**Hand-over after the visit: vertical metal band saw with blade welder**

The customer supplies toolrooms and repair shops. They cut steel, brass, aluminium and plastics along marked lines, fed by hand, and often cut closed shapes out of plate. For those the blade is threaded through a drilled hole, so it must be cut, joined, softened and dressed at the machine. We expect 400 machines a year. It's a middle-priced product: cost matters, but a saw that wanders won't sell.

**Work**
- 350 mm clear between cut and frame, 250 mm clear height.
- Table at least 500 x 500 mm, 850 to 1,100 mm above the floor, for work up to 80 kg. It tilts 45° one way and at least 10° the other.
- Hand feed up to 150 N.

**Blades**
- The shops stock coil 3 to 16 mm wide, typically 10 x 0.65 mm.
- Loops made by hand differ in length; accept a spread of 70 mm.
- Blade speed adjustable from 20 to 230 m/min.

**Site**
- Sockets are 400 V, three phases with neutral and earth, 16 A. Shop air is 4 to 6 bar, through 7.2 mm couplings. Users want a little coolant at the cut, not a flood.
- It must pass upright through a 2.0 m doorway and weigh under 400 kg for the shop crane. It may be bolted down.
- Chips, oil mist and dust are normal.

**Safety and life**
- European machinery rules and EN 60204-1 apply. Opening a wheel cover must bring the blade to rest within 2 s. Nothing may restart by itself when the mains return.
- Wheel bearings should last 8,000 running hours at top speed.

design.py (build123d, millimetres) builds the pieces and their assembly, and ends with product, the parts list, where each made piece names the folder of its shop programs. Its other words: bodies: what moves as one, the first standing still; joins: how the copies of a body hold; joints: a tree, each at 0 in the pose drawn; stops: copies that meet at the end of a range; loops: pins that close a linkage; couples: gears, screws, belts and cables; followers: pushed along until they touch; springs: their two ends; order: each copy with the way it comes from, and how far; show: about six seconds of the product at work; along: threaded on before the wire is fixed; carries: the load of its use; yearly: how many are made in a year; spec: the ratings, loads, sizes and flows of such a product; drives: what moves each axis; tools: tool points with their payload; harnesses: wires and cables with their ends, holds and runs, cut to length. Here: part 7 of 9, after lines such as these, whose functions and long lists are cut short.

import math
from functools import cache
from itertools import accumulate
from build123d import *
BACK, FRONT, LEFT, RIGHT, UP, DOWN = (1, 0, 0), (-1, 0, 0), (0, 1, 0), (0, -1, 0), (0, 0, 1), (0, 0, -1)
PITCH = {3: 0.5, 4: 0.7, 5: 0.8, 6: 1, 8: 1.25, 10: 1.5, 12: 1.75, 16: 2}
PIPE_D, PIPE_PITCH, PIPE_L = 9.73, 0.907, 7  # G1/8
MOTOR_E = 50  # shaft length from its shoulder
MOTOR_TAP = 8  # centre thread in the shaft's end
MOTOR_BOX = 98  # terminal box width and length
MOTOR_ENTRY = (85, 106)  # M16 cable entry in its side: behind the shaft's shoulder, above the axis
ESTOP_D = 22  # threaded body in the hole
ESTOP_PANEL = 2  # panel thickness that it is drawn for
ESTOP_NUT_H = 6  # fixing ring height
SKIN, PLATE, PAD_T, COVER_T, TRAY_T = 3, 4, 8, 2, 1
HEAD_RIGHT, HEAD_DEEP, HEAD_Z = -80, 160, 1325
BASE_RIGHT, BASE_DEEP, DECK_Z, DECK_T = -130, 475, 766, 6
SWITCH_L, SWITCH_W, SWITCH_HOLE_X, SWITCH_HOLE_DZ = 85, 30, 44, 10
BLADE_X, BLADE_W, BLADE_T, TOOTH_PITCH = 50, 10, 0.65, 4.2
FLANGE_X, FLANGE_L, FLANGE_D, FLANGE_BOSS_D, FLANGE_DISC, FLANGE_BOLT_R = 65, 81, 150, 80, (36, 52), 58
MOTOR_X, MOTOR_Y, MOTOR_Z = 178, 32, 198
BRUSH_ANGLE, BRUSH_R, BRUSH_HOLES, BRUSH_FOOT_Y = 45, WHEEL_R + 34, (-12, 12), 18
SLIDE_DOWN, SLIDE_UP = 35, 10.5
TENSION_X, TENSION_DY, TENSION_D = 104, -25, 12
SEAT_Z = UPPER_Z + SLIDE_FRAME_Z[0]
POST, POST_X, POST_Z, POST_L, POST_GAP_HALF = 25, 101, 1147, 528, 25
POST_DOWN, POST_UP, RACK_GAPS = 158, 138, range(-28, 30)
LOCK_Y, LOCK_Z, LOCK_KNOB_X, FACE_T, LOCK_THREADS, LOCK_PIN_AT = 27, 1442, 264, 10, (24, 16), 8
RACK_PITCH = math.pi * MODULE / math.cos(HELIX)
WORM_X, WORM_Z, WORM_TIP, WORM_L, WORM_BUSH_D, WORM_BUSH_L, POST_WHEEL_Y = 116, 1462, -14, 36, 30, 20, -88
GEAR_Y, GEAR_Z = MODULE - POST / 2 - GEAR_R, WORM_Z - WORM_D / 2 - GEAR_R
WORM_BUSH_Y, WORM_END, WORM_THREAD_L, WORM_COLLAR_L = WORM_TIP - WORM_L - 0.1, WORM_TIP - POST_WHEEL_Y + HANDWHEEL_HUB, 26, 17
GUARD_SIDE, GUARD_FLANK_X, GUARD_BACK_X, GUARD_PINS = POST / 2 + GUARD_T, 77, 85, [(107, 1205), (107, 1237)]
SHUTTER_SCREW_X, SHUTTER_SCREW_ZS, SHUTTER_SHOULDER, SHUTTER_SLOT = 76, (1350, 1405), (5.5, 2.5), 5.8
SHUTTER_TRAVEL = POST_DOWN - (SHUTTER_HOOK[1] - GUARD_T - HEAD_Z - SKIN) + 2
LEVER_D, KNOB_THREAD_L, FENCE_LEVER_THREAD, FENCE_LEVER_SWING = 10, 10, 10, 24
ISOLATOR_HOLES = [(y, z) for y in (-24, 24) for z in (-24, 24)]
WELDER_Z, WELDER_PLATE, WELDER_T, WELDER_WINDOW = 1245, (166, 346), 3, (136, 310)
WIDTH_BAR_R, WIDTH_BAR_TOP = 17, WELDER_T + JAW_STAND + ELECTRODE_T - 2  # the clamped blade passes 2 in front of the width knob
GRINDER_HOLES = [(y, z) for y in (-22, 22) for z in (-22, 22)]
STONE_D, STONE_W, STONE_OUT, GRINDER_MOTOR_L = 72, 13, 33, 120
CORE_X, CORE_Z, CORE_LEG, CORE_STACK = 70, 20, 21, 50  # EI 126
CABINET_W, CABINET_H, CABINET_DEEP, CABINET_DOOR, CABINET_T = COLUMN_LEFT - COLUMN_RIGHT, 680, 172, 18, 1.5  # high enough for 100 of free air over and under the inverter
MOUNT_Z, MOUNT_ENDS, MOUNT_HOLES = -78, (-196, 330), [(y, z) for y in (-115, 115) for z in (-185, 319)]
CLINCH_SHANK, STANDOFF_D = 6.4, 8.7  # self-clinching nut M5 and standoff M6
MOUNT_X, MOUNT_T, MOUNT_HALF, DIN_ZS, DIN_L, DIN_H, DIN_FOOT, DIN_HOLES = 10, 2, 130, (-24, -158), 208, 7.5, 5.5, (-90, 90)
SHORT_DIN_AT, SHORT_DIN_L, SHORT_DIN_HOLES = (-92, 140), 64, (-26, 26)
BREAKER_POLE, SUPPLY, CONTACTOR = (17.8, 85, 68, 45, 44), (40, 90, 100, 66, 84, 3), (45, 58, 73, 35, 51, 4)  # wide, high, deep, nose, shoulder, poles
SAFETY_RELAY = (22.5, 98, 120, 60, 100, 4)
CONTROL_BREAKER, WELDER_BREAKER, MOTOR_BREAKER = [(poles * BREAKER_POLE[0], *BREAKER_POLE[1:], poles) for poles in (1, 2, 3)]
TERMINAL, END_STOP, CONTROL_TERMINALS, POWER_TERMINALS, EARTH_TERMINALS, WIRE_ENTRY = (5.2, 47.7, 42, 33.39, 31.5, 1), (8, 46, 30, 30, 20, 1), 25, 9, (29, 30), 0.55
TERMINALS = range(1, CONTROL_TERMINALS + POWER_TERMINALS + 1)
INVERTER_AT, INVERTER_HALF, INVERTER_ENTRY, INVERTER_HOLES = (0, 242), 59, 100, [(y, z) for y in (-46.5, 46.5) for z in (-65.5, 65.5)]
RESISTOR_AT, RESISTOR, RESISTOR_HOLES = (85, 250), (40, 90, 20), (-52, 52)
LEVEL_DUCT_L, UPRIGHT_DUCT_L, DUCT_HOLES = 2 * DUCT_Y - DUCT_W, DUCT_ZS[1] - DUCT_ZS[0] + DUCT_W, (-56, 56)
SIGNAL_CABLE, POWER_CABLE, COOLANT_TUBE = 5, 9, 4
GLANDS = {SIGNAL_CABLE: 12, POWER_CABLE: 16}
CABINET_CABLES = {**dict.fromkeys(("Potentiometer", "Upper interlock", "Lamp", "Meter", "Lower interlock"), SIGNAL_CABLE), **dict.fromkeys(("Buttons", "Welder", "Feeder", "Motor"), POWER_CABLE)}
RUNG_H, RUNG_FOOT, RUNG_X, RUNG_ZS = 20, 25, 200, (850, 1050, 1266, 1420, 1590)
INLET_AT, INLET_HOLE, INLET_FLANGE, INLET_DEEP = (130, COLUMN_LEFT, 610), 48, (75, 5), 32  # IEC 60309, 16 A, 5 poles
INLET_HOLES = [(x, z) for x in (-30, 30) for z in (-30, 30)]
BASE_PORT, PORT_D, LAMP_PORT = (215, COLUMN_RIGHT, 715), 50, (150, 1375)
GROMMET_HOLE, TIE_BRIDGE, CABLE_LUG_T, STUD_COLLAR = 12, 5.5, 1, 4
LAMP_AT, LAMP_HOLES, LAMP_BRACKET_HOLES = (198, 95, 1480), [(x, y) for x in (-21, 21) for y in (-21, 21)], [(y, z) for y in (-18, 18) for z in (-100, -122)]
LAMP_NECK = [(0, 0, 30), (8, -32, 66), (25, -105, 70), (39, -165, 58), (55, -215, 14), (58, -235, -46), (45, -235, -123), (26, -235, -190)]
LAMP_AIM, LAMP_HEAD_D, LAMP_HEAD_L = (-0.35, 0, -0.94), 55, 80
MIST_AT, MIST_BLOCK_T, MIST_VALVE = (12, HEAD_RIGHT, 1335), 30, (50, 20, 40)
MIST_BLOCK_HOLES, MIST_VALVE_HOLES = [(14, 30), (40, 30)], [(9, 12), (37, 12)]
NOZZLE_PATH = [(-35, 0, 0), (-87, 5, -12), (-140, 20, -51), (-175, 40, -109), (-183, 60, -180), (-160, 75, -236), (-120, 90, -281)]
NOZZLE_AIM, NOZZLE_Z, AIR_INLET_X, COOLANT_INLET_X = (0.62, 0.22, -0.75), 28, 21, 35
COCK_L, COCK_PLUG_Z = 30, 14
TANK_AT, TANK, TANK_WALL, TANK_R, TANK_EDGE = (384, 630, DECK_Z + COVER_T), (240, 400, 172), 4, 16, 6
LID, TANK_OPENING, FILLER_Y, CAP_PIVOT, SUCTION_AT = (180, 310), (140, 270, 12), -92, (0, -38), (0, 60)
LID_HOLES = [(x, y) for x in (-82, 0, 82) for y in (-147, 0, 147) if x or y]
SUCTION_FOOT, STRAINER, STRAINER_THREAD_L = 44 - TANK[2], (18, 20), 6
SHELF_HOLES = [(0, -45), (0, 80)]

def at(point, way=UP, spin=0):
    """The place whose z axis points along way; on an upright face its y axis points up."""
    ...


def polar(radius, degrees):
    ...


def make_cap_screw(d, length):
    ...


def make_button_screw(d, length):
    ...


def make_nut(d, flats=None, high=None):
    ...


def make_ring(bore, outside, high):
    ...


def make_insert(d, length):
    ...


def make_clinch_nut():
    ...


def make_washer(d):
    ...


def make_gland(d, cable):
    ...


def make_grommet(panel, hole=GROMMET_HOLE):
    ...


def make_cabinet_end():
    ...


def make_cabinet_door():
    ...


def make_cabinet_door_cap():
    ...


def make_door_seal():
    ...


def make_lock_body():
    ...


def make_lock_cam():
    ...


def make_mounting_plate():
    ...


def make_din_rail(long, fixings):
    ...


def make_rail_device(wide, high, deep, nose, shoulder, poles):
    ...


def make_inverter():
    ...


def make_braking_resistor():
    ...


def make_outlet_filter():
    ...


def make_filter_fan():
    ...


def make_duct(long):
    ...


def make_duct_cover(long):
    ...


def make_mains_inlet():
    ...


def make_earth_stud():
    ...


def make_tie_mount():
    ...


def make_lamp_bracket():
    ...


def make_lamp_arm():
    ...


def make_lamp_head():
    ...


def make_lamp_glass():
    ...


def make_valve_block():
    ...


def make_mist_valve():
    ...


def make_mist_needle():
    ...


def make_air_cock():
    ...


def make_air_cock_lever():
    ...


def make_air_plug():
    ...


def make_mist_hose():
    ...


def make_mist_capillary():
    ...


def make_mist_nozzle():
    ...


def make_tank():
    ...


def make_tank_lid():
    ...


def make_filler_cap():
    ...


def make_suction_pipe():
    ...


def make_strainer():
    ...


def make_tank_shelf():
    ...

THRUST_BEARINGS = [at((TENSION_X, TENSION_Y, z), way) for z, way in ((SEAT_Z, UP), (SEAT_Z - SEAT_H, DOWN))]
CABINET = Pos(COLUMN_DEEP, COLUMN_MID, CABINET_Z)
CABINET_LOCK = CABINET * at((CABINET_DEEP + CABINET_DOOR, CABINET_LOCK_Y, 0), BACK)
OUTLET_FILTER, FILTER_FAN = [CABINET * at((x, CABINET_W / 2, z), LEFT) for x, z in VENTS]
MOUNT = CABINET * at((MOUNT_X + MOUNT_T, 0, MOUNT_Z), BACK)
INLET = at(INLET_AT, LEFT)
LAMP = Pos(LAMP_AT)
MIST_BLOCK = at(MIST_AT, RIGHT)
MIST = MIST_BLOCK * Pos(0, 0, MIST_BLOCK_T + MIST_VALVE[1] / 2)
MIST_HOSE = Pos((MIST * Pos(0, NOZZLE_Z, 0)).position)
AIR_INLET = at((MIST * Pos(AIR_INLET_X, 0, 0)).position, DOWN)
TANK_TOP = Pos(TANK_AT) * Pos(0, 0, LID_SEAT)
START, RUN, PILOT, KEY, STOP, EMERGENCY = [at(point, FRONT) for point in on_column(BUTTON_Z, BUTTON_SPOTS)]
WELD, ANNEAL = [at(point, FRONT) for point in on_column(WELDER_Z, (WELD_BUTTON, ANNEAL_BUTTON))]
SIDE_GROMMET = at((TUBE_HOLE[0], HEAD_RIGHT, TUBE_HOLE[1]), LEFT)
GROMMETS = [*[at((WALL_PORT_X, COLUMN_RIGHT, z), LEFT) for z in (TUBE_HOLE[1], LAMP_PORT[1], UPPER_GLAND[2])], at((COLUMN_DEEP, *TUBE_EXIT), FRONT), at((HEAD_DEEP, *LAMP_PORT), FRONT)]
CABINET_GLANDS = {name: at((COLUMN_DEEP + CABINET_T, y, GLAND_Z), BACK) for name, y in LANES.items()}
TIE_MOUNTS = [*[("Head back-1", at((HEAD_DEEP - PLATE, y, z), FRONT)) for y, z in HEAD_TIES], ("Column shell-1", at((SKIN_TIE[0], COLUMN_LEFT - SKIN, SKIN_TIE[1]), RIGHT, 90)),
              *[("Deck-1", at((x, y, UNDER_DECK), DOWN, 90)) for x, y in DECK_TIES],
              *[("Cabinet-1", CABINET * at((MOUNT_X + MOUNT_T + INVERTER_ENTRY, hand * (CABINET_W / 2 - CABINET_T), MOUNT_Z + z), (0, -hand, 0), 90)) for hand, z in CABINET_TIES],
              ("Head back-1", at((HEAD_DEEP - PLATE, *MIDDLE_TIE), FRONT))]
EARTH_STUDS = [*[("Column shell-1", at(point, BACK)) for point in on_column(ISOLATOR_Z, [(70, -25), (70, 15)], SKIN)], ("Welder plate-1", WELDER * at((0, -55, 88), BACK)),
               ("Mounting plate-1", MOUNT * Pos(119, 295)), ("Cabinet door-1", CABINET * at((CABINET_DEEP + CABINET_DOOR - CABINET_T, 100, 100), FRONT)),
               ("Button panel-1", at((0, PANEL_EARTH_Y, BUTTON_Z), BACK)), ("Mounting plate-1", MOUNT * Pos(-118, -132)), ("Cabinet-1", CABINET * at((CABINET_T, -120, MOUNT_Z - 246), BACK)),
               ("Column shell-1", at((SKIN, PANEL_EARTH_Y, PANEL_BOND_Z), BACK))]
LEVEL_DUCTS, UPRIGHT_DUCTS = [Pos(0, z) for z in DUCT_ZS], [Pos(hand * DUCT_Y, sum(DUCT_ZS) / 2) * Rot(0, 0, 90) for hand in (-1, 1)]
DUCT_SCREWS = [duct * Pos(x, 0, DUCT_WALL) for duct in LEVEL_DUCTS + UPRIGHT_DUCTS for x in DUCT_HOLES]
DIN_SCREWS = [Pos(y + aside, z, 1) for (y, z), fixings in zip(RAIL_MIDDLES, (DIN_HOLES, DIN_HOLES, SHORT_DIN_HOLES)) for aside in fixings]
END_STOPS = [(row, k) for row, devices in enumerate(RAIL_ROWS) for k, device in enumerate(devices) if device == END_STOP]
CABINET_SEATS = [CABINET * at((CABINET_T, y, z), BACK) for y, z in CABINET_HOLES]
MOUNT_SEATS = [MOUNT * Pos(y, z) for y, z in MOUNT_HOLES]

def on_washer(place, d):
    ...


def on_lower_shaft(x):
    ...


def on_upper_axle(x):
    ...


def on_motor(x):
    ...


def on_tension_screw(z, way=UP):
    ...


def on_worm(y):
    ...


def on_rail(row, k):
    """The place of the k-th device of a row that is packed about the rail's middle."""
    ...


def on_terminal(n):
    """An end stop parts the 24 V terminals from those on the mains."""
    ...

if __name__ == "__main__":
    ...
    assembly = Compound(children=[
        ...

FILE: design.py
        *[CABINET * Rot(angle, 0, 0) * Pos(0, 0, CABINET_H / 2) * make_cabinet_end() for angle in (180, 0)],  # Cabinet end
        CABINET * Pos(CABINET_DEEP, 0, 0) * make_cabinet_door(),  # Cabinet door-1
        *[CABINET * Rot(angle, 0, 0) * Pos(CABINET_DEEP, 0, CABINET_H / 2) * make_cabinet_door_cap() for angle in (180, 0)],  # Cabinet door cap
        CABINET * Pos(CABINET_DEEP, 0, 0) * make_door_seal(),  # Door seal-1
        CABINET_LOCK * make_lock_body(),  # Lock body-1
        CABINET_LOCK * at((0, 0, -CABINET_T), DOWN) * make_nut(19, 24, 4),  # Lock body nut-1
        CABINET_LOCK * make_lock_cam(),  # Lock cam-1
        *[CABINET * at((0, y, MOUNT_Z + z), BACK) * make_ring(6, STANDOFF_D, MOUNT_X) for y, z in MOUNT_HOLES],  # Plate standoff
        CABINET * Pos(MOUNT_X, 0, MOUNT_Z) * make_mounting_plate(),  # Mounting plate-1
        *[place * make_washer(6) for place in CABINET_SEATS + MOUNT_SEATS],  # Cabinet washer
        *[on_washer(place, 6) * make_cap_screw(6, 10) for place in CABINET_SEATS],  # Cabinet screw
        *[on_washer(place, 6) * make_cap_screw(6, 12) for place in MOUNT_SEATS],  # Mounting plate screw
        *[MOUNT * Pos(0, z, 0) * make_din_rail(DIN_L, DIN_HOLES) for z in DIN_ZS],  # DIN rail
        MOUNT * Pos(SHORT_DIN_AT) * make_din_rail(SHORT_DIN_L, SHORT_DIN_HOLES),  # Short DIN rail-1
        *[MOUNT * place * make_button_screw(4, 6) for place in DIN_SCREWS],  # DIN rail screw
        MOUNT * Pos(INVERTER_AT) * make_inverter(),  # Inverter-1
        *[MOUNT * Pos(INVERTER_AT) * Pos(y, z, 3) * make_cap_screw(5, 12) for y, z in INVERTER_HOLES],  # Inverter screw
        *[MOUNT * Pos(INVERTER_AT) * at((y, z, -MOUNT_T), DOWN) * make_clinch_nut() for y, z in INVERTER_HOLES],  # Inverter nut
        MOUNT * Pos(RESISTOR_AT) * make_braking_resistor(),  # Braking resistor-1
        *[MOUNT * Pos(RESISTOR_AT) * Pos(0, y, 2) * make_button_screw(4, 6) for y in RESISTOR_HOLES],  # Resistor screw
        OUTLET_FILTER * make_outlet_filter(),  # Outlet filter-1
        FILTER_FAN * make_filter_fan(),  # Filter fan-1
        on_rail(0, 1) * make_rail_device(*SUPPLY),  # Control supply-1
        on_rail(0, 2) * make_rail_device(*CONTROL_BREAKER),  # Control breaker-1
        on_rail(0, 3) * make_rail_device(*WELDER_BREAKER),  # Welder breaker-1
        on_rail(0, 4) * make_rail_device(*MOTOR_BREAKER),  # Motor breaker-1
        on_rail(0, 5) * make_rail_device(*CONTACTOR),  # Contactor-1
        on_rail(2, 1) * make_rail_device(*SAFETY_RELAY),  # Safety relay-1
        *[on_terminal(n) * make_rail_device(*TERMINAL) for n in TERMINALS if n not in EARTH_TERMINALS],  # Rail terminal
        *[on_terminal(n) * make_rail_device(*TERMINAL) for n in EARTH_TERMINALS],  # Earth terminal
        *[on_rail(row, k) * make_rail_device(*END_STOP) for row, k in END_STOPS],  # Rail end stop
        *[MOUNT * place * make_duct(LEVEL_DUCT_L) for place in LEVEL_DUCTS],  # Level duct
        *[MOUNT * place * make_duct(UPRIGHT_DUCT_L) for place in UPRIGHT_DUCTS],  # Upright duct
        *[MOUNT * place * make_duct_cover(LEVEL_DUCT_L) for place in LEVEL_DUCTS],  # Level duct cover
        *[MOUNT * place * make_duct_cover(UPRIGHT_DUCT_L) for place in UPRIGHT_DUCTS],  # Upright duct cover
        *[MOUNT * place * make_button_screw(4, 6) for place in DUCT_SCREWS],  # Duct screw
        *[place * make_earth_stud() for _, place in EARTH_STUDS],  # Earth stud
        *[place * Pos(0, 0, STUD_COLLAR + CABLE_LUG_T) * make_nut(6) for _, place in EARTH_STUDS],  # Earth nut
        *[CABINET_GLANDS[name] * make_gland(GLANDS[d], d) for name, d in CABINET_CABLES.items() if d == SIGNAL_CABLE],  # Signal gland
        *[CABINET_GLANDS[name] * make_gland(GLANDS[d], d) for name, d in CABINET_CABLES.items() if d == POWER_CABLE],  # Power gland
        INLET * make_mains_inlet(),  # Mains inlet-1
        *[INLET * Pos(x, y, INLET_FLANGE[1]) * make_cap_screw(5, 10) for x, y in INLET_HOLES],  # Inlet screw
        SIDE_GROMMET * make_grommet(SKIN),  # Side grommet-1
        *[place * make_grommet(PLATE) for place in GROMMETS],  # Wall grommet
        at(BASE_PORT, LEFT) * make_grommet(PLATE, PORT_D),  # Port grommet-1
        *[place * make_tie_mount() for _, place in TIE_MOUNTS],  # Tie mount

        LAMP * make_lamp_bracket(),  # Lamp bracket-1
        *[LAMP * at((HEAD_DEEP + SKIN - LAMP_AT[0], y, z), BACK) * make_cap_screw(6, 10) for y, z in LAMP_BRACKET_HOLES],  # Lamp bracket screw
        LAMP * make_lamp_arm(),  # Lamp arm-1
        *[LAMP * Pos(x, y, 4) * make_button_screw(5, 10) for x, y in LAMP_HOLES],  # Lamp screw

        LAMP * at(LAMP_NECK[-1], LAMP_AIM) * make_lamp_head(),  # Lamp head-1
        LAMP * at(LAMP_NECK[-1], LAMP_AIM) * make_lamp_glass(),  # Lamp glass-1
        MIST_BLOCK * make_valve_block(),  # Valve block-1
        *[MIST_BLOCK * Pos(x, y, MIST_BLOCK_T / 2) * make_cap_screw(5, 20) for x, y in MIST_BLOCK_HOLES],  # Valve block screw
        MIST * make_mist_valve(),  # Mist valve-1
        *[MIST * Pos(x, y, MIST_VALVE[1] / 2 - 7) * make_cap_screw(4, 20) for x, y in MIST_VALVE_HOLES],  # Mist valve screw
        MIST * at((MIST_VALVE[0], NOZZLE_Z, 0), BACK) * make_mist_needle(),  # Mist needle-1
        AIR_INLET * make_air_cock(),  # Air cock-1
        AIR_INLET * make_air_cock_lever(),  # Air cock lever-1
        AIR_INLET * Pos(0, 0, COCK_L) * make_air_plug(),  # Air plug-1
        MIST_HOSE * make_mist_hose(),  # Mist hose-1
        MIST_HOSE * make_mist_capillary(),  # Mist capillary-1
        MIST_HOSE * at(NOZZLE_PATH[-1], NOZZLE_AIM) * make_mist_nozzle(),  # Mist nozzle-1
        Pos(*TANK_AT[:2], DECK_Z) * make_tank_shelf(),  # Tank shelf-1
        *[Pos(TANK_AT) * Pos(x, y, 0) * make_button_screw(6, 10) for x, y in SHELF_HOLES],  # Shelf screw
        Pos(TANK_AT) * make_tank(),  # Tank-1
        TANK_TOP * make_tank_lid(),  # Tank lid-1
        *[TANK_TOP * Pos(x, y, 0) * make_insert(5, TANK_WALL) for x, y in LID_HOLES],  # Tank insert
        *[TANK_TOP * Pos(x, y, COVER_T) * make_cap_screw(5, 8) for x, y in LID_HOLES],  # Lid screw
        TANK_TOP * Pos(*CAP_PIVOT, COVER_T) * make_filler_cap(),  # Filler cap-1
        TANK_TOP * Pos(*CAP_PIVOT, 2 * COVER_T) * make_ring(4.3, 9, 0.5),  # Filler cap wave washer-1
        TANK_TOP * Pos(*CAP_PIVOT, 2 * COVER_T + 0.5) * make_cap_screw(4, 12),  # Filler cap screw-1
        TANK_TOP * at((*CAP_PIVOT, 0), DOWN) * make_nut(4, 7, 5),  # Filler cap nut-1
        TANK_TOP * Pos(*SUCTION_AT, COVER_T) * make_suction_pipe(),  # Suction pipe-1
        TANK_TOP * at((*SUCTION_AT, 0), DOWN) * make_nut(6, 10, 3),  # Suction pipe nut-1
        TANK_TOP * Pos(*SUCTION_AT, COVER_T + SUCTION_FOOT) * make_strainer(),  # Strainer-1
    ])


# The product
def made(material, finish, *names):
    return {name: {"folder": name.lower().replace(" ", "_"), "material": material, "finish": finish} for name in names}


def standard(size, *names, finish="blackened steel"):
    return {name: {"bought": size, "finish": finish} for name in names}


def unit(sold_as, *parts):
    """A bought unit; each part is (name, material, finish, grams)."""
    return {name: {"bought": sold_as, "material": material, "finish": finish, "grams": grams} for name, material, finish, grams in parts}


def thread(male, d, start, way, length, pitch=None):
    return {"male": male, "d": d, "pitch": pitch or PITCH[d], "from": list(start), "to": list(Vector(start) + Vector(way) * length)}


def male(d, z, length, pitch=None):
    return [thread(True, d, (0, 0, z), UP, length, pitch)]


def tapped(d, points, way, depth, pitch=None):
    return [thread(False, d, point, way, depth, pitch) for point in points]


def copies(name, last, first=1):
    return [f"{name}-{k}" for k in range(first, last + 1)]


def put(names, way=None, travel=60, **more):
    step = {"put": [names] if isinstance(names, str) else names, **more}
    return {**step, "from": list(way), "travel": travel} if way else step


def in_turn(way, travel, *names):
    return [put(name, way, travel) for name in names]


def group(name, *steps):
    return {"group": name, "steps": list(steps)}


def joint(name, kind, on, point, axis, span=None, **more):
    """A joint that moves the body of the same name."""
    point = point.position if isinstance(point, Location) else point
    return {"name": name, "type": kind, "on": on, "moves": name, "at": list(point), "axis": list(axis), **({"range": list(span)} if span else {}), **more}


def round_shaft(angle):
    return (0, *polar(1, angle))


def along(place, way=UP):
    return tuple((place * Pos(way)).position - place.position)


BLACK, GREY, RED = "black paint", "#c4c5c7 paint", "#a3262a paint"
S235, DC01, DX51D, C45, IRON, AL5052 = "mild steel S235", "steel DC01", "galvanised steel DX51D", "steel C45", "cast iron", "aluminium 5052-H32"
O1, BEARING_STEEL, BRONZE, A356, LAMINATE = "tool steel O1", "bearing steel 100Cr6", "bronze CuSn12", "aluminium A356", "phenolic laminate"
COPPER, WINDING, CORE_STEEL, ALLOY_STEEL = "copper CuCr1Zr", "copper winding", "electrical steel M400-50A", "alloy steel 42CrMo4"
TENSION_LEAD, POST_LEAD = PITCH[TENSION_D] / 360, RACK_PITCH / 360

PIECES = {
    **made(S235, BLACK, "Base floor", "Shear pad", "Column wall", "Column back", "Column cap", "Column rib", "Cable rung", "Head back", "Head roof", "Lifting pad", "Head floor", "Head side", "Upper rail", "Lower rail",
           "Blade channel", "Deck", "Deck lip", "Base sill", "Base back", "Bearing wall", "Motor shelf", "Shelf cheek", "Foot tab", "Foot gusset", "Motor plate", "Jack bar", "Pickup bracket",
           "Brush bracket", "Fence rail", "Rail lug", "Fence bar", "Welder plate", "Rod post", "Shear bracket", "Lamp bracket", "Valve block"),
    **made(DC01, BLACK, "Column shell", "Base side", "Back cover", "Access cover", "Chip tray", "Button panel", "Meter plate", "Cabinet", "Cabinet end", "Cabinet door",
           "Cabinet door cap", "Lower blade guard", "Tank shelf", "Tank lid", "Filler cap"),
    **made(DC01, GREY, "Upper door", "Lower door", "Upper door cap", "Lower door cap", "Blade cover"),
    **made(S235, GREY, "Left cover angle", "Right cover angle"),
    **made(S235, "blackened steel", "Table tie bar"),
    **made(DC01, RED, "Right blade guard", "Left blade guard", "Guard shutter"),
    **made(IRON, "dark grey paint", "Lower wheel", "Upper wheel", "Driven pulley", "Motor pulley", "Bearing flange"),
    **made(IRON, BLACK, "Slide frame", "Tension slide", "Screw seat", "Post housing", "Gear bracket", "Trunnion", "Cradle", "Fence carriage"),
    **made(IRON, "cast iron", "Table"),
    **made(IRON, "chrome", "Tension handwheel", "Post handwheel"),
    **made(C45, "steel", "Lower shaft", "Shaft collar", "Adjusting sleeve", "Upper axle", "Bearing spacer", "Tension screw", "Thrust collar", "Worm", "Gear stud", "Clamp bolt"),
    **made(C45, "blackened steel", "Guide post", "Post gear", "Pressure plate", "Lock screw", "Worm collar", "Guide head", "Head rod", "Guide carrier", "Fence cam", "Pressure leaf", "Shear body", "Shear cap",
           "Clamping block", "Jaw slider", "Jaw rod", "Upset eccentric", "Upset plunger", "Keeper strip", "Side block", "Back rod"),
    **made(ALLOY_STEEL, "chrome", "Shear lever", "Fence lever"),
    **made(C45, "chrome", "Shear eccentric", "Clamp support", "Clamp eccentric", "Clamp hub", "Clamp lever"),
    **made(O1, "blackened steel", "Upper knife", "Lower knife"),
    **made(BRONZE, "bronze", "Worm bush"),
    **made(AL5052, "aluminium", "Tilt scale", "Tilt pointer", "Rating plate", "Button legend", "Width dial", "Switch legend"),
    **made(AL5052, BLACK, "Speed dial"),
    **made(AL5052, "#c9a227 paint", "Name plate"),
    **made(A356, BLACK, "Grinder guard"),
    **made(DX51D, "zinc steel", "Mounting plate", "Relay plate"),
    **made(COPPER, "copper", "Electrode"),
    **made(WINDING, "copper", "Primary coil", "Secondary coil"),
    **made("insulation winding", "#d9c9a0 plastic", "Primary wrap"),
    **made(CORE_STEEL, "steel", "Core E", "Core I"),
    **made(LAMINATE, "brown plastic", "Jaw insulator", "Jaw shim", "Leaf spacer"),
    **made("spring steel", "zinc steel", "Upset spring"),
    **made("phosphor bronze", "bronze", "Long leaf"),
    **made("brass C260", "brass", "Short leaf", "Jaw legend"),
    **made("PA6", "black plastic", "Door knob"),
    **made("rubber PU", "black rubber", "Tyre"),
    **made("HDPE", "white plastic", "Tank"),

    **standard("ISO4762 M4x12", "Filler cap screw", "Jaw earth screw"),
    **standard("ISO4762 M4x20", "Support screw", "Knife screw", "Mist valve screw"),
    **standard("ISO4762 M4x25", "Electrode screw"),
    **standard("ISO4762 M4x30", "Door switch screw", "Shear cap screw"),
    **standard("ISO4017 M4x35", "Pusher screw"),
    **standard("ISO4762 M5x8", "Pickup bracket screw", "Lid screw"),
    **standard("ISO4762 M5x10", "Brush screw", "Button panel screw", "Meter plate screw", "Welder plate screw", "Grinder guard screw", "Inlet screw"),
    **standard("ISO4762 M5x10 with thread lock", "Grinder motor screw"),
    **standard("ISO4762 M5x12", "Inverter screw"),
    **standard("ISO4762 M5x16", "Angle screw"),
    **standard("ISO4762 M5x20", "Side block screw", "Valve block screw"),
    **standard("ISO4762 M5x60", "Core screw"),
    **standard("ISO4762 M6x8", "Blade cover screw"),
    **standard("ISO4762 M6x10 with thread lock", "Catch screw"),
    **standard("ISO4762 M6x10", "Brush bracket screw", "Post stop screw", "Rod clamp screw", "Lamp bracket screw", "Handwheel set screw", "Cabinet screw"),
    **standard("ISO4762 M6x12", "Back cover screw", "Guard screw", "Mounting plate screw"),
    **standard("ISO4762 M6x25", "Gear bracket screw"),
    **standard("ISO4762 M6x30", "Shear body screw"),
    **standard("ISO4762 M8x20", "Jack bar screw", "Shear bracket screw"),
    **standard("ISO4762 M8x25", "Seat screw", "Trunnion screw", "Tie bar screw"),
    **standard("ISO4762 M8x40", "Housing screw"),
    **standard("ISO4762 M10x45", "Carrier screw"),
    **standard("ISO4762 M12x30 with thread lock", "Pulley screw"),
    **standard("ISO7380 M3x8", "Name plate screw", finish="zinc steel"),
    **standard("ISO7380 M4x6", "DIN rail screw", "Duct screw", "Relay screw", "Resistor screw"),
    **standard("ISO7380 M4x6 with thread lock", "Tongue screw"),
    **standard("ISO7380 M4x8", "Scale screw", "Pointer screw"),
    **standard("ISO7380 M4x20", "Isolator screw"),
    **standard("ISO7380 M5x10", "Access cover screw", "Lamp screw"),
    **standard("ISO7380 M6x10", "Shelf screw"),
    **standard("ISO7380 M6x16 with thread lock", "Fence screw", "Rail bolt"),
    **standard("ISO10642 M8x35 with thread lock", "Motor screw"),
    **standard("INSERT M5x4", "Tank insert", finish="brass"),
    **standard("ISO4017 M8x25", "Motor plate bolt", "Keeper bolt"),
    **standard("ISO4017 M8x35", "Cradle bolt"),
    **standard("ISO4017 M8x140", "Jack screw"),
    **standard("ISO4017 M10x35", "Tracking screw"),
    **standard("ISO4017 M10x45", "Flange bolt"),
    **standard("ISO4026 M3x6", "Width knob set screw"),
    **standard("ISO4026 M5x6", "Worm collar set screw", "Jaw rod set screw"),
    **standard("ISO4026 M6x8 with thread lock", "Collar set screw"),
    **standard("ISO4026 M6x10", "Bush set screw"),
    **standard("ISO4026 M8x10 with thread lock", "Motor pulley set screw"),
    **standard("ISO4026 M8x16", "Cradle set screw"),
    **standard("ISO4026 M8x30", "Housing jack screw"),
    **standard("ISO4026 M10x16 with thread lock", "Wheel set screw"),
    **standard("ISO4026 M8x20", "Levelling screw"),
    **standard("ISO4032 M4", "Shutter nut", "Pusher nut"),
    **standard("ISO4032 M5", "Angle nut"),
    **standard("CLINCH M5", "Inverter nut", finish="zinc steel"),
    **standard("STANDOFF M6x10", "Plate standoff", finish="zinc steel"),
    **standard("ISO4032 M6", "Catch nut", "Earth nut", finish="zinc steel"),
    **standard("ISO4032 M6", "Knob nut", finish="steel"),
    **standard("ISO4032 M8", "Jack lock nut", "Cradle nut", "Motor nut", "Levelling nut"),
    **standard("ISO4032 M10", "Tracking lock nut"),
    **standard("ISO4032 M16", "Axle nut", "Clamp nut"),
    **standard("ISO4035 M6", "Suction pipe nut"),
    **standard("ISO4035 M10", "Grinding wheel nut"),
    **standard("ISO7089 M5", "Angle washer", "Side block washer"),
    **standard("ISO7089 M6", "Back cover washer", "Gear bracket washer", "Guard washer", "Fence washer", "Cabinet washer"),
    **standard("ISO7089 M8", "Motor washer", "Motor plate washer", "Cradle washer", "Cradle bolt washer", "Seat washer"),
    **standard("ISO7089 M10", "Lock screw washer"),
    **standard("ISO7089 M16", "Clamp washer"),
    **standard("ISO10511 M4", "Filler cap nut"),
    **standard("DIN137 M4", "Filler cap wave washer"),
    **standard("DIN137 M6", "Shear wave washer"),
    **standard("DIN6799 5", "Shear clip"),
    **standard("ISO2338 4x24", "Block pin", finish="steel"),
    **standard("ISO2338 6x40", "Leaf pin", finish="steel"),
    **standard("ISO2338 8x40", "Cam pin", "Jaw guide pin", finish="steel"),
    **standard("GLAND M12", "Switch gland", "Frame gland", "Signal gland", finish="black plastic"),
    **standard("GLAND M16", "Power gland", "Motor gland", finish="black plastic"),

    **unit("mains inlet IEC 60309, 16 A 400 V, 3 phases, neutral and earth, flange 75 x 75", ("Mains inlet", "PA6 V0", "red plastic", 150)),
    **unit("gland lock nut M12 x 1.5, nylon", ("Gland nut", "PA6", "black plastic", 0.8)),
    **unit("open grommet 7 x 12 for a 3 mm wall, NBR", ("Side grommet", "rubber NBR", "black rubber", 1)),
    **unit("open grommet 7 x 12 for a 4 mm wall, NBR", ("Wall grommet", "rubber NBR", "black rubber", 1.1)),
    **unit("open grommet 45 x 50 for a 4 mm wall, NBR", ("Port grommet", "rubber NBR", "black rubber", 5)),
    **unit("deep groove ball bearing 6206-2Z, 30 x 62 x 16, shielded and greased for life", ("Lower bearing outer ring", BEARING_STEEL, "ground steel", 103),
           ("Lower bearing balls", BEARING_STEEL, "bright steel", 35), ("Lower bearing inner ring", BEARING_STEEL, "ground steel", 61)),
    **unit("deep groove ball bearing 6304-2Z, 20 x 52 x 15, shielded and greased for life", ("Upper bearing outer ring", BEARING_STEEL, "ground steel", 79),
           ("Upper bearing balls", BEARING_STEEL, "bright steel", 27), ("Upper bearing inner ring", BEARING_STEEL, "ground steel", 40)),
    **unit("thrust ball bearing 51201, 12 x 28 x 11", ("Thrust bearing housing washer", BEARING_STEEL, "ground steel", 12.6), ("Thrust bearing balls", BEARING_STEEL, "bright steel", 8.5),
           ("Thrust bearing shaft washer", BEARING_STEEL, "ground steel", 12.9)),
    **unit("carbide brazing blank K20, 18 x 7.5 x 2, ground", ("Carbide pad", "tungsten carbide", "ground steel", 3.9)),
    **unit("carbide brazing blank K20, round, 9.5 x 3, ground", ("Carbide disc", "tungsten carbide", "ground steel", 3.1)),
    **unit("bore circlip DIN 472 62 x 2, groove 65 x 2.15", ("Bore circlip", "spring steel", "blackened steel", 12)),
    **unit("bore circlip DIN 472 52 x 2, groove 55 x 2.15", ("Hub circlip", "spring steel", "blackened steel", 9)),
    **unit("grease nipple M6, DIN 71412 A, straight", ("Grease nipple", S235, "zinc steel", 3.1)),
    **unit("shaft circlip DIN 471 30 x 1.5, groove 28.6 x 1.6", ("Shaft circlip", "spring steel", "blackened steel", 3.5)),
    **unit("parallel key DIN6885 A 8 x 7 x 50, steel C45", ("Key", C45, "steel", 21)),
    **unit("spring lock washer M8, DIN 127 B, 8.1 x 14.8 x 2", ("Keeper lock washer", "spring steel", "blackened steel", 1.6)),
    **unit("spring lock washer M16, DIN 127 B, 16.2 x 27.4 x 3.5", ("Axle lock washer", "spring steel", "blackened steel", 9)),
    **unit("disc spring DIN 2093 C 12.5 x 6.2 x 0.35, free height 0.8, 150 N", ("Upset disc spring", "spring steel", "blackened steel", 0.25)),  # drawn flat at its fitted height
    **unit("wave washer 8.2 x 13.5", ("Knob wave washer", "spring steel", "blackened steel", 0.3)),
    **unit("shoulder screw ISO 7379 6 x 12, M5", ("Pressure plate screw", ALLOY_STEEL, "blackened steel", 6.5)),
    **unit("shoulder screw ISO 7379 8 x 16, M6", ("Knob screw", ALLOY_STEEL, "blackened steel", 13)),
    **unit("shoulder screw ISO 7379 12 x 16, M10", ("Slide frame screw", ALLOY_STEEL, "blackened steel", 38)),
    **unit("hardened dowel pin ISO 8734 4 m6 x 10", ("Shear stop pin", BEARING_STEEL, "ground steel", 1)),
    **unit("slotted spring pin ISO 8752 5 x 40", ("Axle pin", "spring steel", "blackened steel", 4)),
    **unit("slotted spring pin ISO 8752 4 x 12", ("Guard pin", "spring steel", "blackened steel", 0.8)),
    **unit("slotted pan head screw with shoulder DIN 923 M4 x 2.5", ("Shutter screw", C45, "blackened steel", 2)),
    **unit("slotted spring pin ISO 8752 3 x 24", ("Collar pin", "spring steel", "blackened steel", 0.9), ("Lock knob pin", "spring steel", "blackened steel", 0.9)),
    **unit("slotted spring pin ISO 8752 3 x 18", ("Guide head pin", "spring steel", "blackened steel", 0.7)),
    **unit("large washer 10.5 x 30 x 2", ("Wheel washer", S235, "zinc steel", 10)),
    **unit("hexagon standoff M5 x 70, male and female", ("Core pillar", S235, "zinc steel", 29)),
    **unit("brass threaded rod M8 x 40", ("Electrode stud", "brass", "brass", 14)),
    **unit("brass thin nut M8", ("Electrode nut", "brass", "brass", 3.2)),
    **unit("nylon dome nut M4", ("Pusher cap", "PA6", "white plastic", 0.3)),
    **unit("nylon socket screw M3 x 16", ("Leaf screw", "PA6", "white plastic", 0.2)),
    **unit("silver-nickel weld-on contact 5 x 1.5, 20 A", ("Contact tip", "fine silver", "silver", 0.3)),
    **unit("coil former EI 126, stack 50, two chambers", ("Coil former", "PA6-GF30 V0", "black plastic", 50)),
    **unit("flange-mounted power relay, 1 NO 30 A 440 V AC, coil 24 V DC 1.7 W with diode", ("Weld relay", "PBT-GF30 V0", "black plastic", 90)),
    **unit("thermal cut-out for windings, opens at 130 C, 400 V 10 A, with leads", ("Thermal cutout", "PBT-GF30", "white plastic", 2)),
    **unit("weld-on flag hinge 10 x 50, left hand", ("Hinge pin half", S235, BLACK, 25), ("Hinge socket half", S235, GREY, 19)),
    **unit("weld-on flag hinge 10 x 50, right hand", ("Cabinet hinge pin half", S235, BLACK, 25), ("Cabinet hinge socket half", S235, BLACK, 19)),
    **unit("bimetal band saw blade 3450 x 10 x 0.65, 6 teeth an inch", ("Blade", "spring steel", "steel", 170)),
    **unit("V-belt AX61, 13 x 8, inside length 1549, cogged for pulleys from 56", ("V belt", "rubber", "black rubber", 125)),
    **unit("IEC foot motor 90L B3, 1.5 kW, 1420 rpm, 230/400 V", ("Motor housing", "aluminium", "grey paint", 10200), ("Motor cowl", "mild steel", BLACK, 450), ("Motor shaft", C45, "steel", 4350)),
    **unit("face-mounted grinder motor 230 V 90 W, 2800 rpm", ("Grinder motor", "aluminium", "grey paint", 2400), ("Grinder shaft", C45, "steel", 180)),
    **unit("grinding wheel 72 x 13 x 10, white alumina", ("Grinding wheel", "alumina", "white plastic", 115)),
    **unit("block brush 44 x 30, nylon bristles", ("Wheel brush", "PA6", "black plastic", 25)),
    **unit("inductive sensor M12, non-flush, 4 mm, PNP 24 V", ("Speed pickup", "brass", "nickel", 28), ("Pickup nut", "brass", "nickel", 4)),
    **unit("safety door switch 30 x 85, 2 NC, 24 V", ("Door switch", "PA6-GF30", "#c8503c plastic", 90)),
    **unit("angled tongue for a safety door switch", ("Switch tongue", "stainless steel 304", "blackened steel", 25)),
    **unit("tapered handle 20 x 62, M6 stud", ("Crank handle", "bakelite", "black plastic", 25)),
    **unit("lobed knob 62, M10 bush with cross hole 3", ("Lock knob", "bakelite", "black plastic", 85)),
    **unit("taper knob 20 x 28, M10", ("Lever knob", "bakelite", "black plastic", 8)),
    **unit("taper knob 12 x 22, M5", ("Clamp knob", "bakelite", "black plastic", 2.5)),
    **unit("tube plug 50 x 25", ("Rail plug", "LDPE", "black plastic", 5)),
    **unit("industrial push button 22 mm, momentary, 1 NO + 1 NC", ("Button bezel", "zinc", "chrome", 25), ("Button contacts", "PA6", "grey plastic", 30), ("Start button", "PA6", "#12a058 plastic", 4),
           ("Stop button", "PA6", "red plastic", 4), ("Weld button", "PA6", "red plastic", 4), ("Anneal button", "PA6", "black plastic", 4)),
    **unit("signal lamp 22 mm, LED, 24 V, white", ("Pilot lamp bezel", "PA6", "chrome", 8), ("Pilot lamp lens", "PC", "white plastic", 4), ("Pilot lamp holder", "PA6", "grey plastic", 20)),
    **unit("key selector switch 22 mm, 2 positions, 1 NO", ("Key switch bezel", "zinc", "chrome", 25), ("Selector key", "zinc", "nickel", 30), ("Key switch contacts", "PA6", "grey plastic", 30)),
    **unit("emergency stop button 22 mm, 40 mm head, twist release, 2 NC", ("Emergency stop body", "PA6", "black plastic", 14), ("Emergency stop head", "PA6", "red plastic", 14),
           ("Emergency stop nut", "PA6", "grey plastic", 4), ("Emergency stop contacts", "PA6", "grey plastic", 28)),
    **unit("yellow backing disc 48 for a 22 mm button", ("Emergency stop disc", "PVC", "yellow plastic", 2)),
    **unit("panel tachometer 96 x 48, 24 V 3 W", ("Speed meter", "ABS V0", "dark grey plastic", 170), ("Meter clip", "PA6", "black plastic", 12)),
    **unit("rotary potentiometer 24 mm, 10k linear, M8, with knob", ("Speed potentiometer", S235, "zinc steel", 22), ("Speed knob", "bakelite", "black plastic", 18)),
    **unit("panel bearing bush M8 x 0.75, bore 6", ("Panel bush", "brass", "brass", 3)),
    **unit("pointer knob 26 with bar grip, bore 6, for an M3 set screw", ("Width knob", "bakelite", "black plastic", 9)),
    **unit("toggle switch 250 V 6 A, M8", ("Toggle switch", "bakelite", "chrome", 13), ("Toggle lever", "brass", "chrome", 2)),
    **unit("panel nut M8 x 0.75", ("Panel nut", "brass", "nickel", 1)),
    **unit("rotary isolator 32 A, 4-pole, 400 V, plate 66 x 66", ("Isolator plate", "ABS", "light grey plastic", 35), ("Isolator knob", "PA6", "black plastic", 25), ("Isolator body", "PA6", "black plastic", 170)),
    **unit("quarter-turn cam lock 19", ("Lock body", "zinc", "chrome", 25), ("Lock body nut", S235, "zinc steel", 6), ("Lock cam", "zinc", "chrome", 25)),
    **unit("self-adhesive EPDM sponge strip 9 x 3, 1.9 m", ("Door seal", "foam", "black rubber", 8)),
    **unit("DIN rail 35 x 7.5, 208 long", ("DIN rail", S235, "zinc steel", 71)),
    **unit("DIN rail 35 x 7.5, 64 long", ("Short DIN rail", S235, "zinc steel", 22)),
    **unit("slotted wiring duct 25 x 45, PVC, 210 long", ("Level duct", "PVC", "grey plastic", 27)),
    **unit("slotted wiring duct 25 x 45, PVC, 185 long", ("Upright duct", "PVC", "grey plastic", 24)),
    **unit("snap-on cover for a 25 duct, PVC, 210 long", ("Level duct cover", "PVC", "grey plastic", 13)),
    **unit("snap-on cover for a 25 duct, PVC, 185 long", ("Upright duct cover", "PVC", "grey plastic", 12)),
    **unit("weld-on earth stud M6 x 10 with collar", ("Earth stud", S235, "copper", 6)),
    **unit("vector frequency inverter 1.5 kW, 400 V, 4.1 A, with brake chopper, 105 x 143 x 158", ("Inverter", "PC-ABS V0", "dark grey plastic", 1400)),
    **unit("aluminium-clad braking resistor 400 ohm for a 1.5 kW inverter, with leads", ("Braking resistor", "aluminium", "aluminium", 150)),
    **unit("snap-in filter fan 105 x 105, IP54, 24 V 4 W, 25 m3/h, blowing in, with leads", ("Filter fan", "ABS V0", "black plastic", 240)),
    **unit("snap-in cabinet air filter 105 x 105, IP54", ("Outlet filter", "ABS V0", "black plastic", 70)),
    **unit("circuit breaker 3-pole C10 400 V", ("Motor breaker", "PA6 V0", "light grey plastic", 330)),
    **unit("circuit breaker 2-pole C10 400 V", ("Welder breaker", "PA6 V0", "light grey plastic", 220)),
    **unit("circuit breaker 1-pole C6 230 V", ("Control breaker", "PA6 V0", "light grey plastic", 110)),
    **unit("rail power supply 24 V 2.5 A 60 W, current limited", ("Control supply", "PA6-GF30 V0", "light grey plastic", 330)),
    **unit("rail earth terminal 2.5 mm2, bonded to the rail", ("Earth terminal", "PA6-GF30 V0", "green plastic", 10)),
    **unit("contactor 3-pole 9 A with 1 NO auxiliary and 1 NC mirror contact, coil 24 V DC", ("Contactor", "PA6-GF30 V0", "light grey plastic", 130)),
    **unit("two-channel safety relay 22.5 wide, 24 V DC 4 W, with feedback loop, 2 NO at once and 2 NO delayed 0 to 3 s", ("Safety relay", "PA6 V0", "yellow plastic", 235)),
    **unit("rail terminal 2.5 mm2 24 A", ("Rail terminal", "PA6-GF30 V0", "grey plastic", 7.3)),
    **unit("end stop clip for a 35 mm rail, 8 wide", ("Rail end stop", "PA6 V0", "dark grey plastic", 10)),
    **unit("self-adhesive cable tie mount 25 x 25", ("Tie mount", "PA6", "white plastic", 1.5)),
    **unit("gooseneck machine lamp with switch, LED, 24 V 6 W", ("Lamp arm", S235, "black plastic", 520), ("Lamp head", "aluminium", BLACK, 160), ("Lamp glass", "glass", "clear", 14)),
    **unit("mist coolant mixing valve, 4 to 6 bar, G1/8", ("Mist valve", "aluminium", RED, 100), ("Mist needle", "brass", "brass", 11)),
    **unit("small air cock G1/8, male and female, bore 4", ("Air cock", "brass", "brass", 50), ("Air cock lever", "PA6", "red plastic", 5)),
    **unit("quick coupling plug 7.2, G1/8 male", ("Air plug", S235, "chrome", 25)),
    **unit("flexible metal hose 14 x 430 with inner tube and siphon nozzle, G1/8", ("Mist hose", "stainless steel 304", "light grey plastic", 150), ("Mist nozzle", "brass", "brass", 20),
           ("Mist capillary", "PA12", "white plastic", 1.2)),
    **unit("suction pipe 128 long with push-in fitting 4, M6", ("Suction pipe", "brass", "nickel", 20)),
    **unit("foot strainer 18 x 26, M5", ("Strainer", "brass", "brass", 18)),
}

THREADS = {
    "Grease nipple": male(6, -5.5, 5.5),
    "Lever knob": tapped(LEVER_D, [(0, 0, 0)], UP, KNOB_THREAD_L),
    "Clamp knob": tapped(5, [(0, 0, 0)], UP, KNOB_THREAD_L),
    "Lock knob": tapped(10, [(0, 0, 0)], UP, 18),
    "Crank handle": male(6, -10, 10),
    "Knob screw": male(6, -11, 11),
    "Slide frame screw": male(10, -16, 16),
    "Pressure plate screw": male(5, -9.5, 9.5),
    "Shutter screw": male(4, -6, 6),
    "Motor housing": tapped(GLANDS[POWER_CABLE], [(-MOTOR_BOX / 2, MOTOR_ENTRY[1], -MOTOR_ENTRY[0])], BACK, 10, 1.5),
    "Motor shaft": tapped(MOTOR_TAP, [(0, 0, MOTOR_E)], DOWN, 2 * MOTOR_TAP),
    "Wheel brush": tapped(5, [(x, 0, 0) for x in BRUSH_HOLES], RIGHT, 10),
    "Speed pickup": male(12, 2, 46, 1),
    "Pickup nut": tapped(12, [(0, 0, 0)], UP, 4, 1),
    "Door switch": tapped(12, [(SWITCH_L, 0, SWITCH_W / 2)], FRONT, 10, 1.5),
    "Earth stud": male(6, STUD_COLLAR, 10),
    "Gland nut": tapped(12, [(0, 0, 0)], UP, 5, 1.5),
    **dict.fromkeys(("Button bezel", "Pilot lamp bezel", "Key switch bezel"), male(22, -16, 15, 1.5)),
    **dict.fromkeys(("Button contacts", "Pilot lamp holder", "Key switch contacts"), tapped(22, [(0, 0, 0)], DOWN, 7, 1.5)),
    "Emergency stop body": male(ESTOP_D, -13, 12.5, 1.5),
    "Emergency stop nut": tapped(ESTOP_D, [(0, 0, -ESTOP_PANEL)], DOWN, ESTOP_NUT_H, 1.5),
    **dict.fromkeys(("Speed potentiometer", "Panel bush", "Toggle switch"), male(8, 0, 8, 0.75)),
    "Width knob": tapped(3, [(0, -3, 12.5)], RIGHT, WIDTH_BAR_R - 3),
    "Electrode stud": male(8, -40, 40),
    "Electrode nut": tapped(8, [(0, 0, 0)], UP, 4),
    "Pusher cap": tapped(4, [(0, 0, 0)], UP, 5),
    "Leaf screw": male(3, -16, 16),
    "Panel nut": tapped(8, [(0, 0, 0)], UP, 2, 0.75),
    "Isolator body": tapped(4, [(x, y, 0) for x, y in ISOLATOR_HOLES], DOWN, 12),
    "Core pillar": male(5, -WELDER_T, WELDER_T) + tapped(5, [(0, 0, CORE_X)], DOWN, 12),
    "Grinder motor": tapped(5, [(x, y, 0) for x, y in GRINDER_HOLES], DOWN, 10),
    "Grinder shaft": male(10, STONE_OUT + STONE_W, 10),
    "Lock body": male(19, -16, 15, 1),
    "Lock body nut": tapped(19, [(0, 0, 0)], UP, 4, 1),
    "Suction pipe": male(6, -7, 7) + male(5, SUCTION_FOOT, STRAINER_THREAD_L),
    "Strainer": tapped(5, [(0, 0, 0)], UP, STRAINER_THREAD_L),
    "Mist valve": tapped(PIPE_D, [(0, NOZZLE_Z, 0)], BACK, PIPE_L, PIPE_PITCH) + tapped(PIPE_D, [(AIR_INLET_X, 0, 0)], LEFT, PIPE_L, PIPE_PITCH)
    + tapped(5, [(MIST_VALVE[0], NOZZLE_Z, 0)], FRONT, 12, 0.5),
    "Mist needle": male(5, -10, 14, 0.5),
    "Mist hose": [thread(True, PIPE_D, (0, 0, 0), BACK, PIPE_L, PIPE_PITCH)],
    "Air cock": male(PIPE_D, -PIPE_L, PIPE_L, PIPE_PITCH) + tapped(PIPE_D, [(0, 0, COCK_L)], DOWN, PIPE_L, PIPE_PITCH),
    "Air plug": male(PIPE_D, -PIPE_L, PIPE_L, PIPE_PITCH),
}
for piece, threads in THREADS.items():
    PIECES[piece]["threads"] = threads
for piece in ("Table", "Tension handwheel", "Post handwheel"):
    PIECES[piece]["inside"] = BLACK
for piece in ("Blade", "V belt", "Bore circlip", "Hub circlip", "Shaft circlip", "Long leaf"):
    PIECES[piece]["flexible"] = True

WELDS = {  # MIG fillets, stitched on the skins
    "Motor shelf-1": copies("Shelf cheek", 2),
    "Base floor-1": [*copies("Shelf cheek", 2), "Column wall-1", "Bearing wall-1", "Column shell-1", "Base side-1", "Base sill-1", "Base back-1"],
    "Column shell-1": ["Shear pad-1", "Column wall-1", "Column rib-1", "Column back-1", "Column cap-1", "Base back-1", "Base sill-1", "Foot tab-2", "Foot tab-4", "Foot gusset-2", "Foot gusset-4",
                       *copies("Hinge pin half", 4), *copies("Cable rung", len(RUNG_ZS))],
    "Base side-1": ["Bearing wall-1", "Base back-1", "Base sill-1", "Foot tab-1", "Foot tab-3", "Foot gusset-1", "Foot gusset-3", "Knob nut-2"],
    "Base sill-1": ["Foot tab-1"],
    "Base back-1": copies("Foot tab", 4, 3),
    "Deck-1": ["Base side-1", "Bearing wall-1", "Base back-1", "Column wall-1", "Column back-1", "Deck lip-1", "Blade channel-1"],
    "Column wall-1": ["Bearing wall-1", "Column rib-1", "Column back-1", "Column cap-1", "Head back-1", "Head roof-1", "Head floor-1", "Upper rail-1", "Lower rail-1", "Blade channel-1",
                      *copies("Cable rung", len(RUNG_ZS))],
    "Head roof-1": ["Lifting pad-1"],
    "Head back-1": ["Lifting pad-1", "Upper rail-1", "Lower rail-1", "Head roof-1", "Head floor-1", "Head side-1"],
    "Head side-1": ["Head roof-1", "Head floor-1", "Knob nut-1"],
    "Upper door-1": [*copies("Upper door cap", 2), *copies("Hinge socket half", 2)],
    "Lower door-1": [*copies("Lower door cap", 2), *copies("Hinge socket half", 4, 3)],
    "Cabinet-1": [*copies("Cabinet end", 2), *copies("Cabinet hinge pin half", 2)],
    "Cabinet door-1": [*copies("Cabinet door cap", 2), *copies("Cabinet hinge socket half", 2)],
    "Fence rail-1": copies("Rail lug", 2),
    "Welder plate-1": copies("Rod post", 3),
}

CARBIDE_TIPS = dict(zip(copies("Side block", 4) + copies("Back rod", 2), copies("Carbide pad", 4) + copies("Carbide disc", 2)))

JOINS = [
    *[[first, second, "weld"] for first, others in WELDS.items() for second in others],
    ["Tyre-1", "Lower wheel-1", "glue"], ["Tyre-2", "Upper wheel-1", "glue"],
    *[[ring, "Bearing flange-1", "press"] for ring in copies("Lower bearing outer ring", 2)],
    *[[ring, "Lower shaft-1", "press"] for ring in copies("Lower bearing inner ring", 2)],
    *[[ring, "Upper wheel-1", "press"] for ring in copies("Upper bearing outer ring", 2)],
    ["Axle pin-1", "Tension slide-1", "press"], ["Lock knob pin-1", "Lock screw-1", "press"], ["Shear stop pin-1", "Shear eccentric-1", "press"],
    ["Collar pin-1", "Thrust collar-1", "press"],
    *[[f"Guide head pin-{k}", f"Guide head-{k}", "press"] for k in (1, 2)],
    *[[f"Block pin-{k}", f"Clamping block-{k}", "press"] for k in (1, 2)],
    ["Cam pin-1", "Fence carriage-1", "press"], ["Leaf pin-1", "Fence carriage-1", "press"],
    *[[pin, "Guide post-1", "press"] for pin in copies("Guard pin", 2)],
    *[[plug, "Fence rail-1", "press"] for plug in copies("Rail plug", 2)],
    *[[copy, "Coil former-1", "glue"] for copy in ("Core E-1", "Primary coil-1", "Primary wrap-1", "Secondary coil-1")], ["Thermal cutout-1", "Primary wrap-1", "glue"],  # held by the impregnating varnish
    *[[tip, holder, "solder"] for holder, tip in CARBIDE_TIPS.items()],  # silver brazed by torch
    ["Contact tip-1", "Long leaf-1", "weld"], ["Contact tip-2", "Short leaf-1", "weld"],
    ["Mist nozzle-1", "Mist hose-1", "solder"],
    ["Rating plate-1", "Column shell-1", "glue"], ["Jaw legend-1", "Welder plate-1", "glue"], ["Door seal-1", "Cabinet-1", "glue"],
    *[[f"Tie mount-{k}", wall, "glue"] for k, (wall, _) in enumerate(TIE_MOUNTS, 1)],
    *[[f"Rail end stop-{k}", ("DIN rail-1", "DIN rail-2", "Short DIN rail-1")[row], "clamp"] for k, (row, _) in enumerate(END_STOPS, 1)],
    *[[nut, "Mounting plate-1", "press"] for nut in copies("Inverter nut", 4)], *[[standoff, "Cabinet-1", "press"] for standoff in copies("Plate standoff", 4)],
    *[[f"Earth stud-{k}", wall, "weld"] for k, (wall, _) in enumerate(EARTH_STUDS, 1)],
    *[[f"{duct} cover-{k}", f"{duct}-{k}", "snap"] for duct in ("Level duct", "Upright duct") for k in (1, 2)],
    *[[insert, "Tank-1", "press"] for insert in copies("Tank insert", 8)],  # knurled, and melted in
    ["Meter clip-1", "Speed meter-1", "snap"], ["Outlet filter-1", "Cabinet-1", "snap"], ["Filter fan-1", "Cabinet-1", "snap"],
    ["Chip tray-1", "Base floor-1", "rests"], ["Tank-1", "Tank shelf-1", "rests"],
]

PUSH_BUTTONS = {"start button": ("Start button-1", START), "run button": ("Start button-2", RUN), "stop button": ("Stop button-1", STOP),
                "weld button": ("Weld button-1", WELD), "anneal button": ("Anneal button-1", ANNEAL)}

BODIES = {
    "frame": [],
    "lower wheel": ["Lower shaft-1", "Lower wheel-1", "Tyre-1", "Driven pulley-1", "Shaft collar-1", *copies("Shaft circlip", 2), *copies("Key", 2), *copies("Lower bearing inner ring", 2),
                    *copies("Collar set screw", 3), *copies("Pulley screw", 2), *copies("Wheel set screw", 3)],
    "motor": ["Motor shaft-1", "Motor pulley-1", *copies("Motor pulley set screw", 2)],
    "tension slide": ["Tension slide-1", "Upper axle-1", "Axle pin-1", "Bearing spacer-1", "Axle lock washer-1", "Axle nut-1", *copies("Upper bearing inner ring", 2)],
    "upper wheel": ["Upper wheel-1", "Tyre-2", *copies("Upper bearing outer ring", 2), *copies("Upper bearing balls", 2), *copies("Hub circlip", 2)],  # the balls of all four wheel bearings go with their outer rings
    "tension screw": ["Tension screw-1", "Tension handwheel-1", "Handwheel set screw-1", "Thrust collar-1", "Collar pin-1", *copies("Thrust bearing shaft washer", 2)],
    **{f"thrust cage {k}": [f"Thrust bearing balls-{k}"] for k in (1, 2)},
    "guide post": ["Guide post-1", "Post stop screw-1", "Right blade guard-1", "Left blade guard-1", "Guide head-1", "Back rod-1", "Carbide disc-1", "Head rod-1", "Guide head pin-1", *copies("Guard screw", 4),
                   *copies("Guard washer", 4), *copies("Side block", 2), *copies("Carbide pad", 2), *copies("Side block washer", 2), *copies("Side block screw", 2), *copies("Rod clamp screw", 2),
                   *copies("Guard pin", 2), *copies("Shutter screw", 2), *copies("Shutter nut", 2)],
    "guard shutter": ["Guard shutter-1"],
    "post gear": ["Post gear-1"],
    "post handwheel": ["Worm-1", "Worm collar-1", "Worm collar set screw-1", "Post handwheel-1", "Crank handle-1", "Handwheel set screw-2"],
    "post lock": ["Lock screw-1", "Lock knob-1", "Lock knob pin-1"],
    "table": ["Table-1", "Trunnion-1", "Tilt scale-1", "Fence rail-1", *copies("Trunnion screw", 4), *copies("Scale screw", 2), *copies("Rail plug", 2), *copies("Rail lug", 2),
              *copies("Rail bolt", 2), "Table tie bar-1", *copies("Tie bar screw", 2)],
    "clamp bolt": ["Clamp bolt-1"],
    "table clamp": ["Clamp nut-1"],
    "fence": ["Fence carriage-1", "Fence bar-1", "Cam pin-1", "Leaf pin-1", *copies("Fence washer", 4), *copies("Fence screw", 4)],
    "fence leaf": ["Pressure leaf-1"],
    "fence lever": ["Fence cam-1", "Fence lever-1", "Lever knob-1"],
    "upper door": ["Upper door-1", "Name plate-1", "Catch screw-1", "Catch nut-1", "Switch tongue-1", *copies("Upper door cap", 2), *copies("Hinge socket half", 2), *copies("Tongue screw", 2),
                   *copies("Name plate screw", 4)],
    "lower door": ["Lower door-1", "Catch screw-2", "Catch nut-2", "Switch tongue-2", "Left cover angle-1", "Right cover angle-1", "Blade cover-1", *copies("Lower door cap", 2),
                   *copies("Hinge socket half", 4, 3), *copies("Tongue screw", 4, 3), *copies("Angle washer", 4), *copies("Angle screw", 4), *copies("Angle nut", 4), *copies("Blade cover screw", 2)],
    "upper door knob": ["Door knob-1"],
    "lower door knob": ["Door knob-2"],
    "cabinet door": ["Cabinet door-1", *copies("Cabinet door cap", 2), "Lock body-1", "Lock body nut-1", "Earth stud-5", "Earth nut-5", *copies("Cabinet hinge socket half", 2)],
    "cabinet lock": ["Lock cam-1"],
    "shear lever": ["Shear eccentric-1", "Shear stop pin-1", "Shear lever-1", "Lever knob-2", "Shear wave washer-1", "Shear clip-1"],
    "shear knife": ["Upper knife-1"],
    "moving jaw": ["Jaw slider-1", "Electrode-2", "Clamp support-2", "Electrode screw-2", "Electrode stud-2", "Jaw earth screw-1",
                   "Pusher screw-1", "Pusher nut-1", "Pusher cap-1", *copies("Electrode nut", 4, 3), *copies("Support screw", 4, 3)],
    **{f"{side} clamp lever": [f"{piece}-{k}" for piece in ("Clamp eccentric", "Clamp hub", "Clamp lever", "Clamp knob")] for k, side in ((1, "left"), (2, "right"))},
    **{f"{side} clamp": [f"Clamping block-{k}", f"Block pin-{k}"] for k, side in ((1, "left"), (2, "right"))},
    "cut-off": ["Long leaf-1", "Contact tip-1"],
    "upset plunger": ["Upset plunger-1"],
    "grinder": ["Grinder shaft-1", "Grinding wheel-1", "Grinding wheel nut-1", *copies("Wheel washer", 2)],
    "isolator": ["Isolator knob-1"],
    "speed knob": ["Speed knob-1"],
    "width knob": ["Width knob-1", "Width knob set screw-1", "Upset eccentric-1"],
    "emergency stop": ["Emergency stop head-1"],
    **{name: [cap] for name, (cap, _) in PUSH_BUTTONS.items()},
    "key": ["Selector key-1"],
    "grinder switch": ["Toggle lever-1"],
    "mist needle": ["Mist needle-1"],
    "air cock": ["Air cock lever-1"],
    "filler cap": ["Filler cap-1"],
}

JOINTS = [
    joint("lower wheel", "hinge", "frame", on_lower_shaft(FLANGE_X + FLANGE_L / 2), BACK),
    joint("motor", "hinge", "frame", on_motor(MOTOR_X), BACK),
    joint("tension screw", "hinge", "frame", on_tension_screw(SEAT_Z), DOWN, (-SLIDE_DOWN / TENSION_LEAD, SLIDE_UP / TENSION_LEAD)),
    *[joint(f"thrust cage {k}", "hinge", "frame", place, UP) for k, place in enumerate(THRUST_BEARINGS, 1)],
    joint("tension slide", "slide", "frame", on_upper_axle(TENSION_X), UP, (-SLIDE_DOWN, SLIDE_UP)),  # for loops of 3390 to 3467; the 3450 loop is tight at 0
    joint("upper wheel", "hinge", "tension slide", on_upper_axle(BLADE_X), BACK),
    joint("post lock", "screw", "frame", (POST_X, LOCK_Y, LOCK_Z), BACK, (0, 180), pitch=PITCH[10]),  # the half turn that frees the post; it can be screwed right out

    joint("post handwheel", "hinge", "frame", on_worm(WORM_BUSH_Y), LEFT, (-POST_DOWN / POST_LEAD, POST_UP / POST_LEAD), after={"post lock": 180}),
    joint("post gear", "hinge", "frame", (WORM_X, GEAR_Y, GEAR_Z), BACK),
    joint("guide post", "slide", "frame", (POST_X + POST / 2, 0, GEAR_Z), UP, (-POST_DOWN, POST_UP), holds_by=["Pressure plate-1", "Guide post-1"]),
    joint("guard shutter", "slide", "guide post", (SHUTTER_SCREW_X, GUARD_SIDE, sum(SHUTTER_SCREW_ZS) / 2), UP, (0, SHUTTER_TRAVEL)),
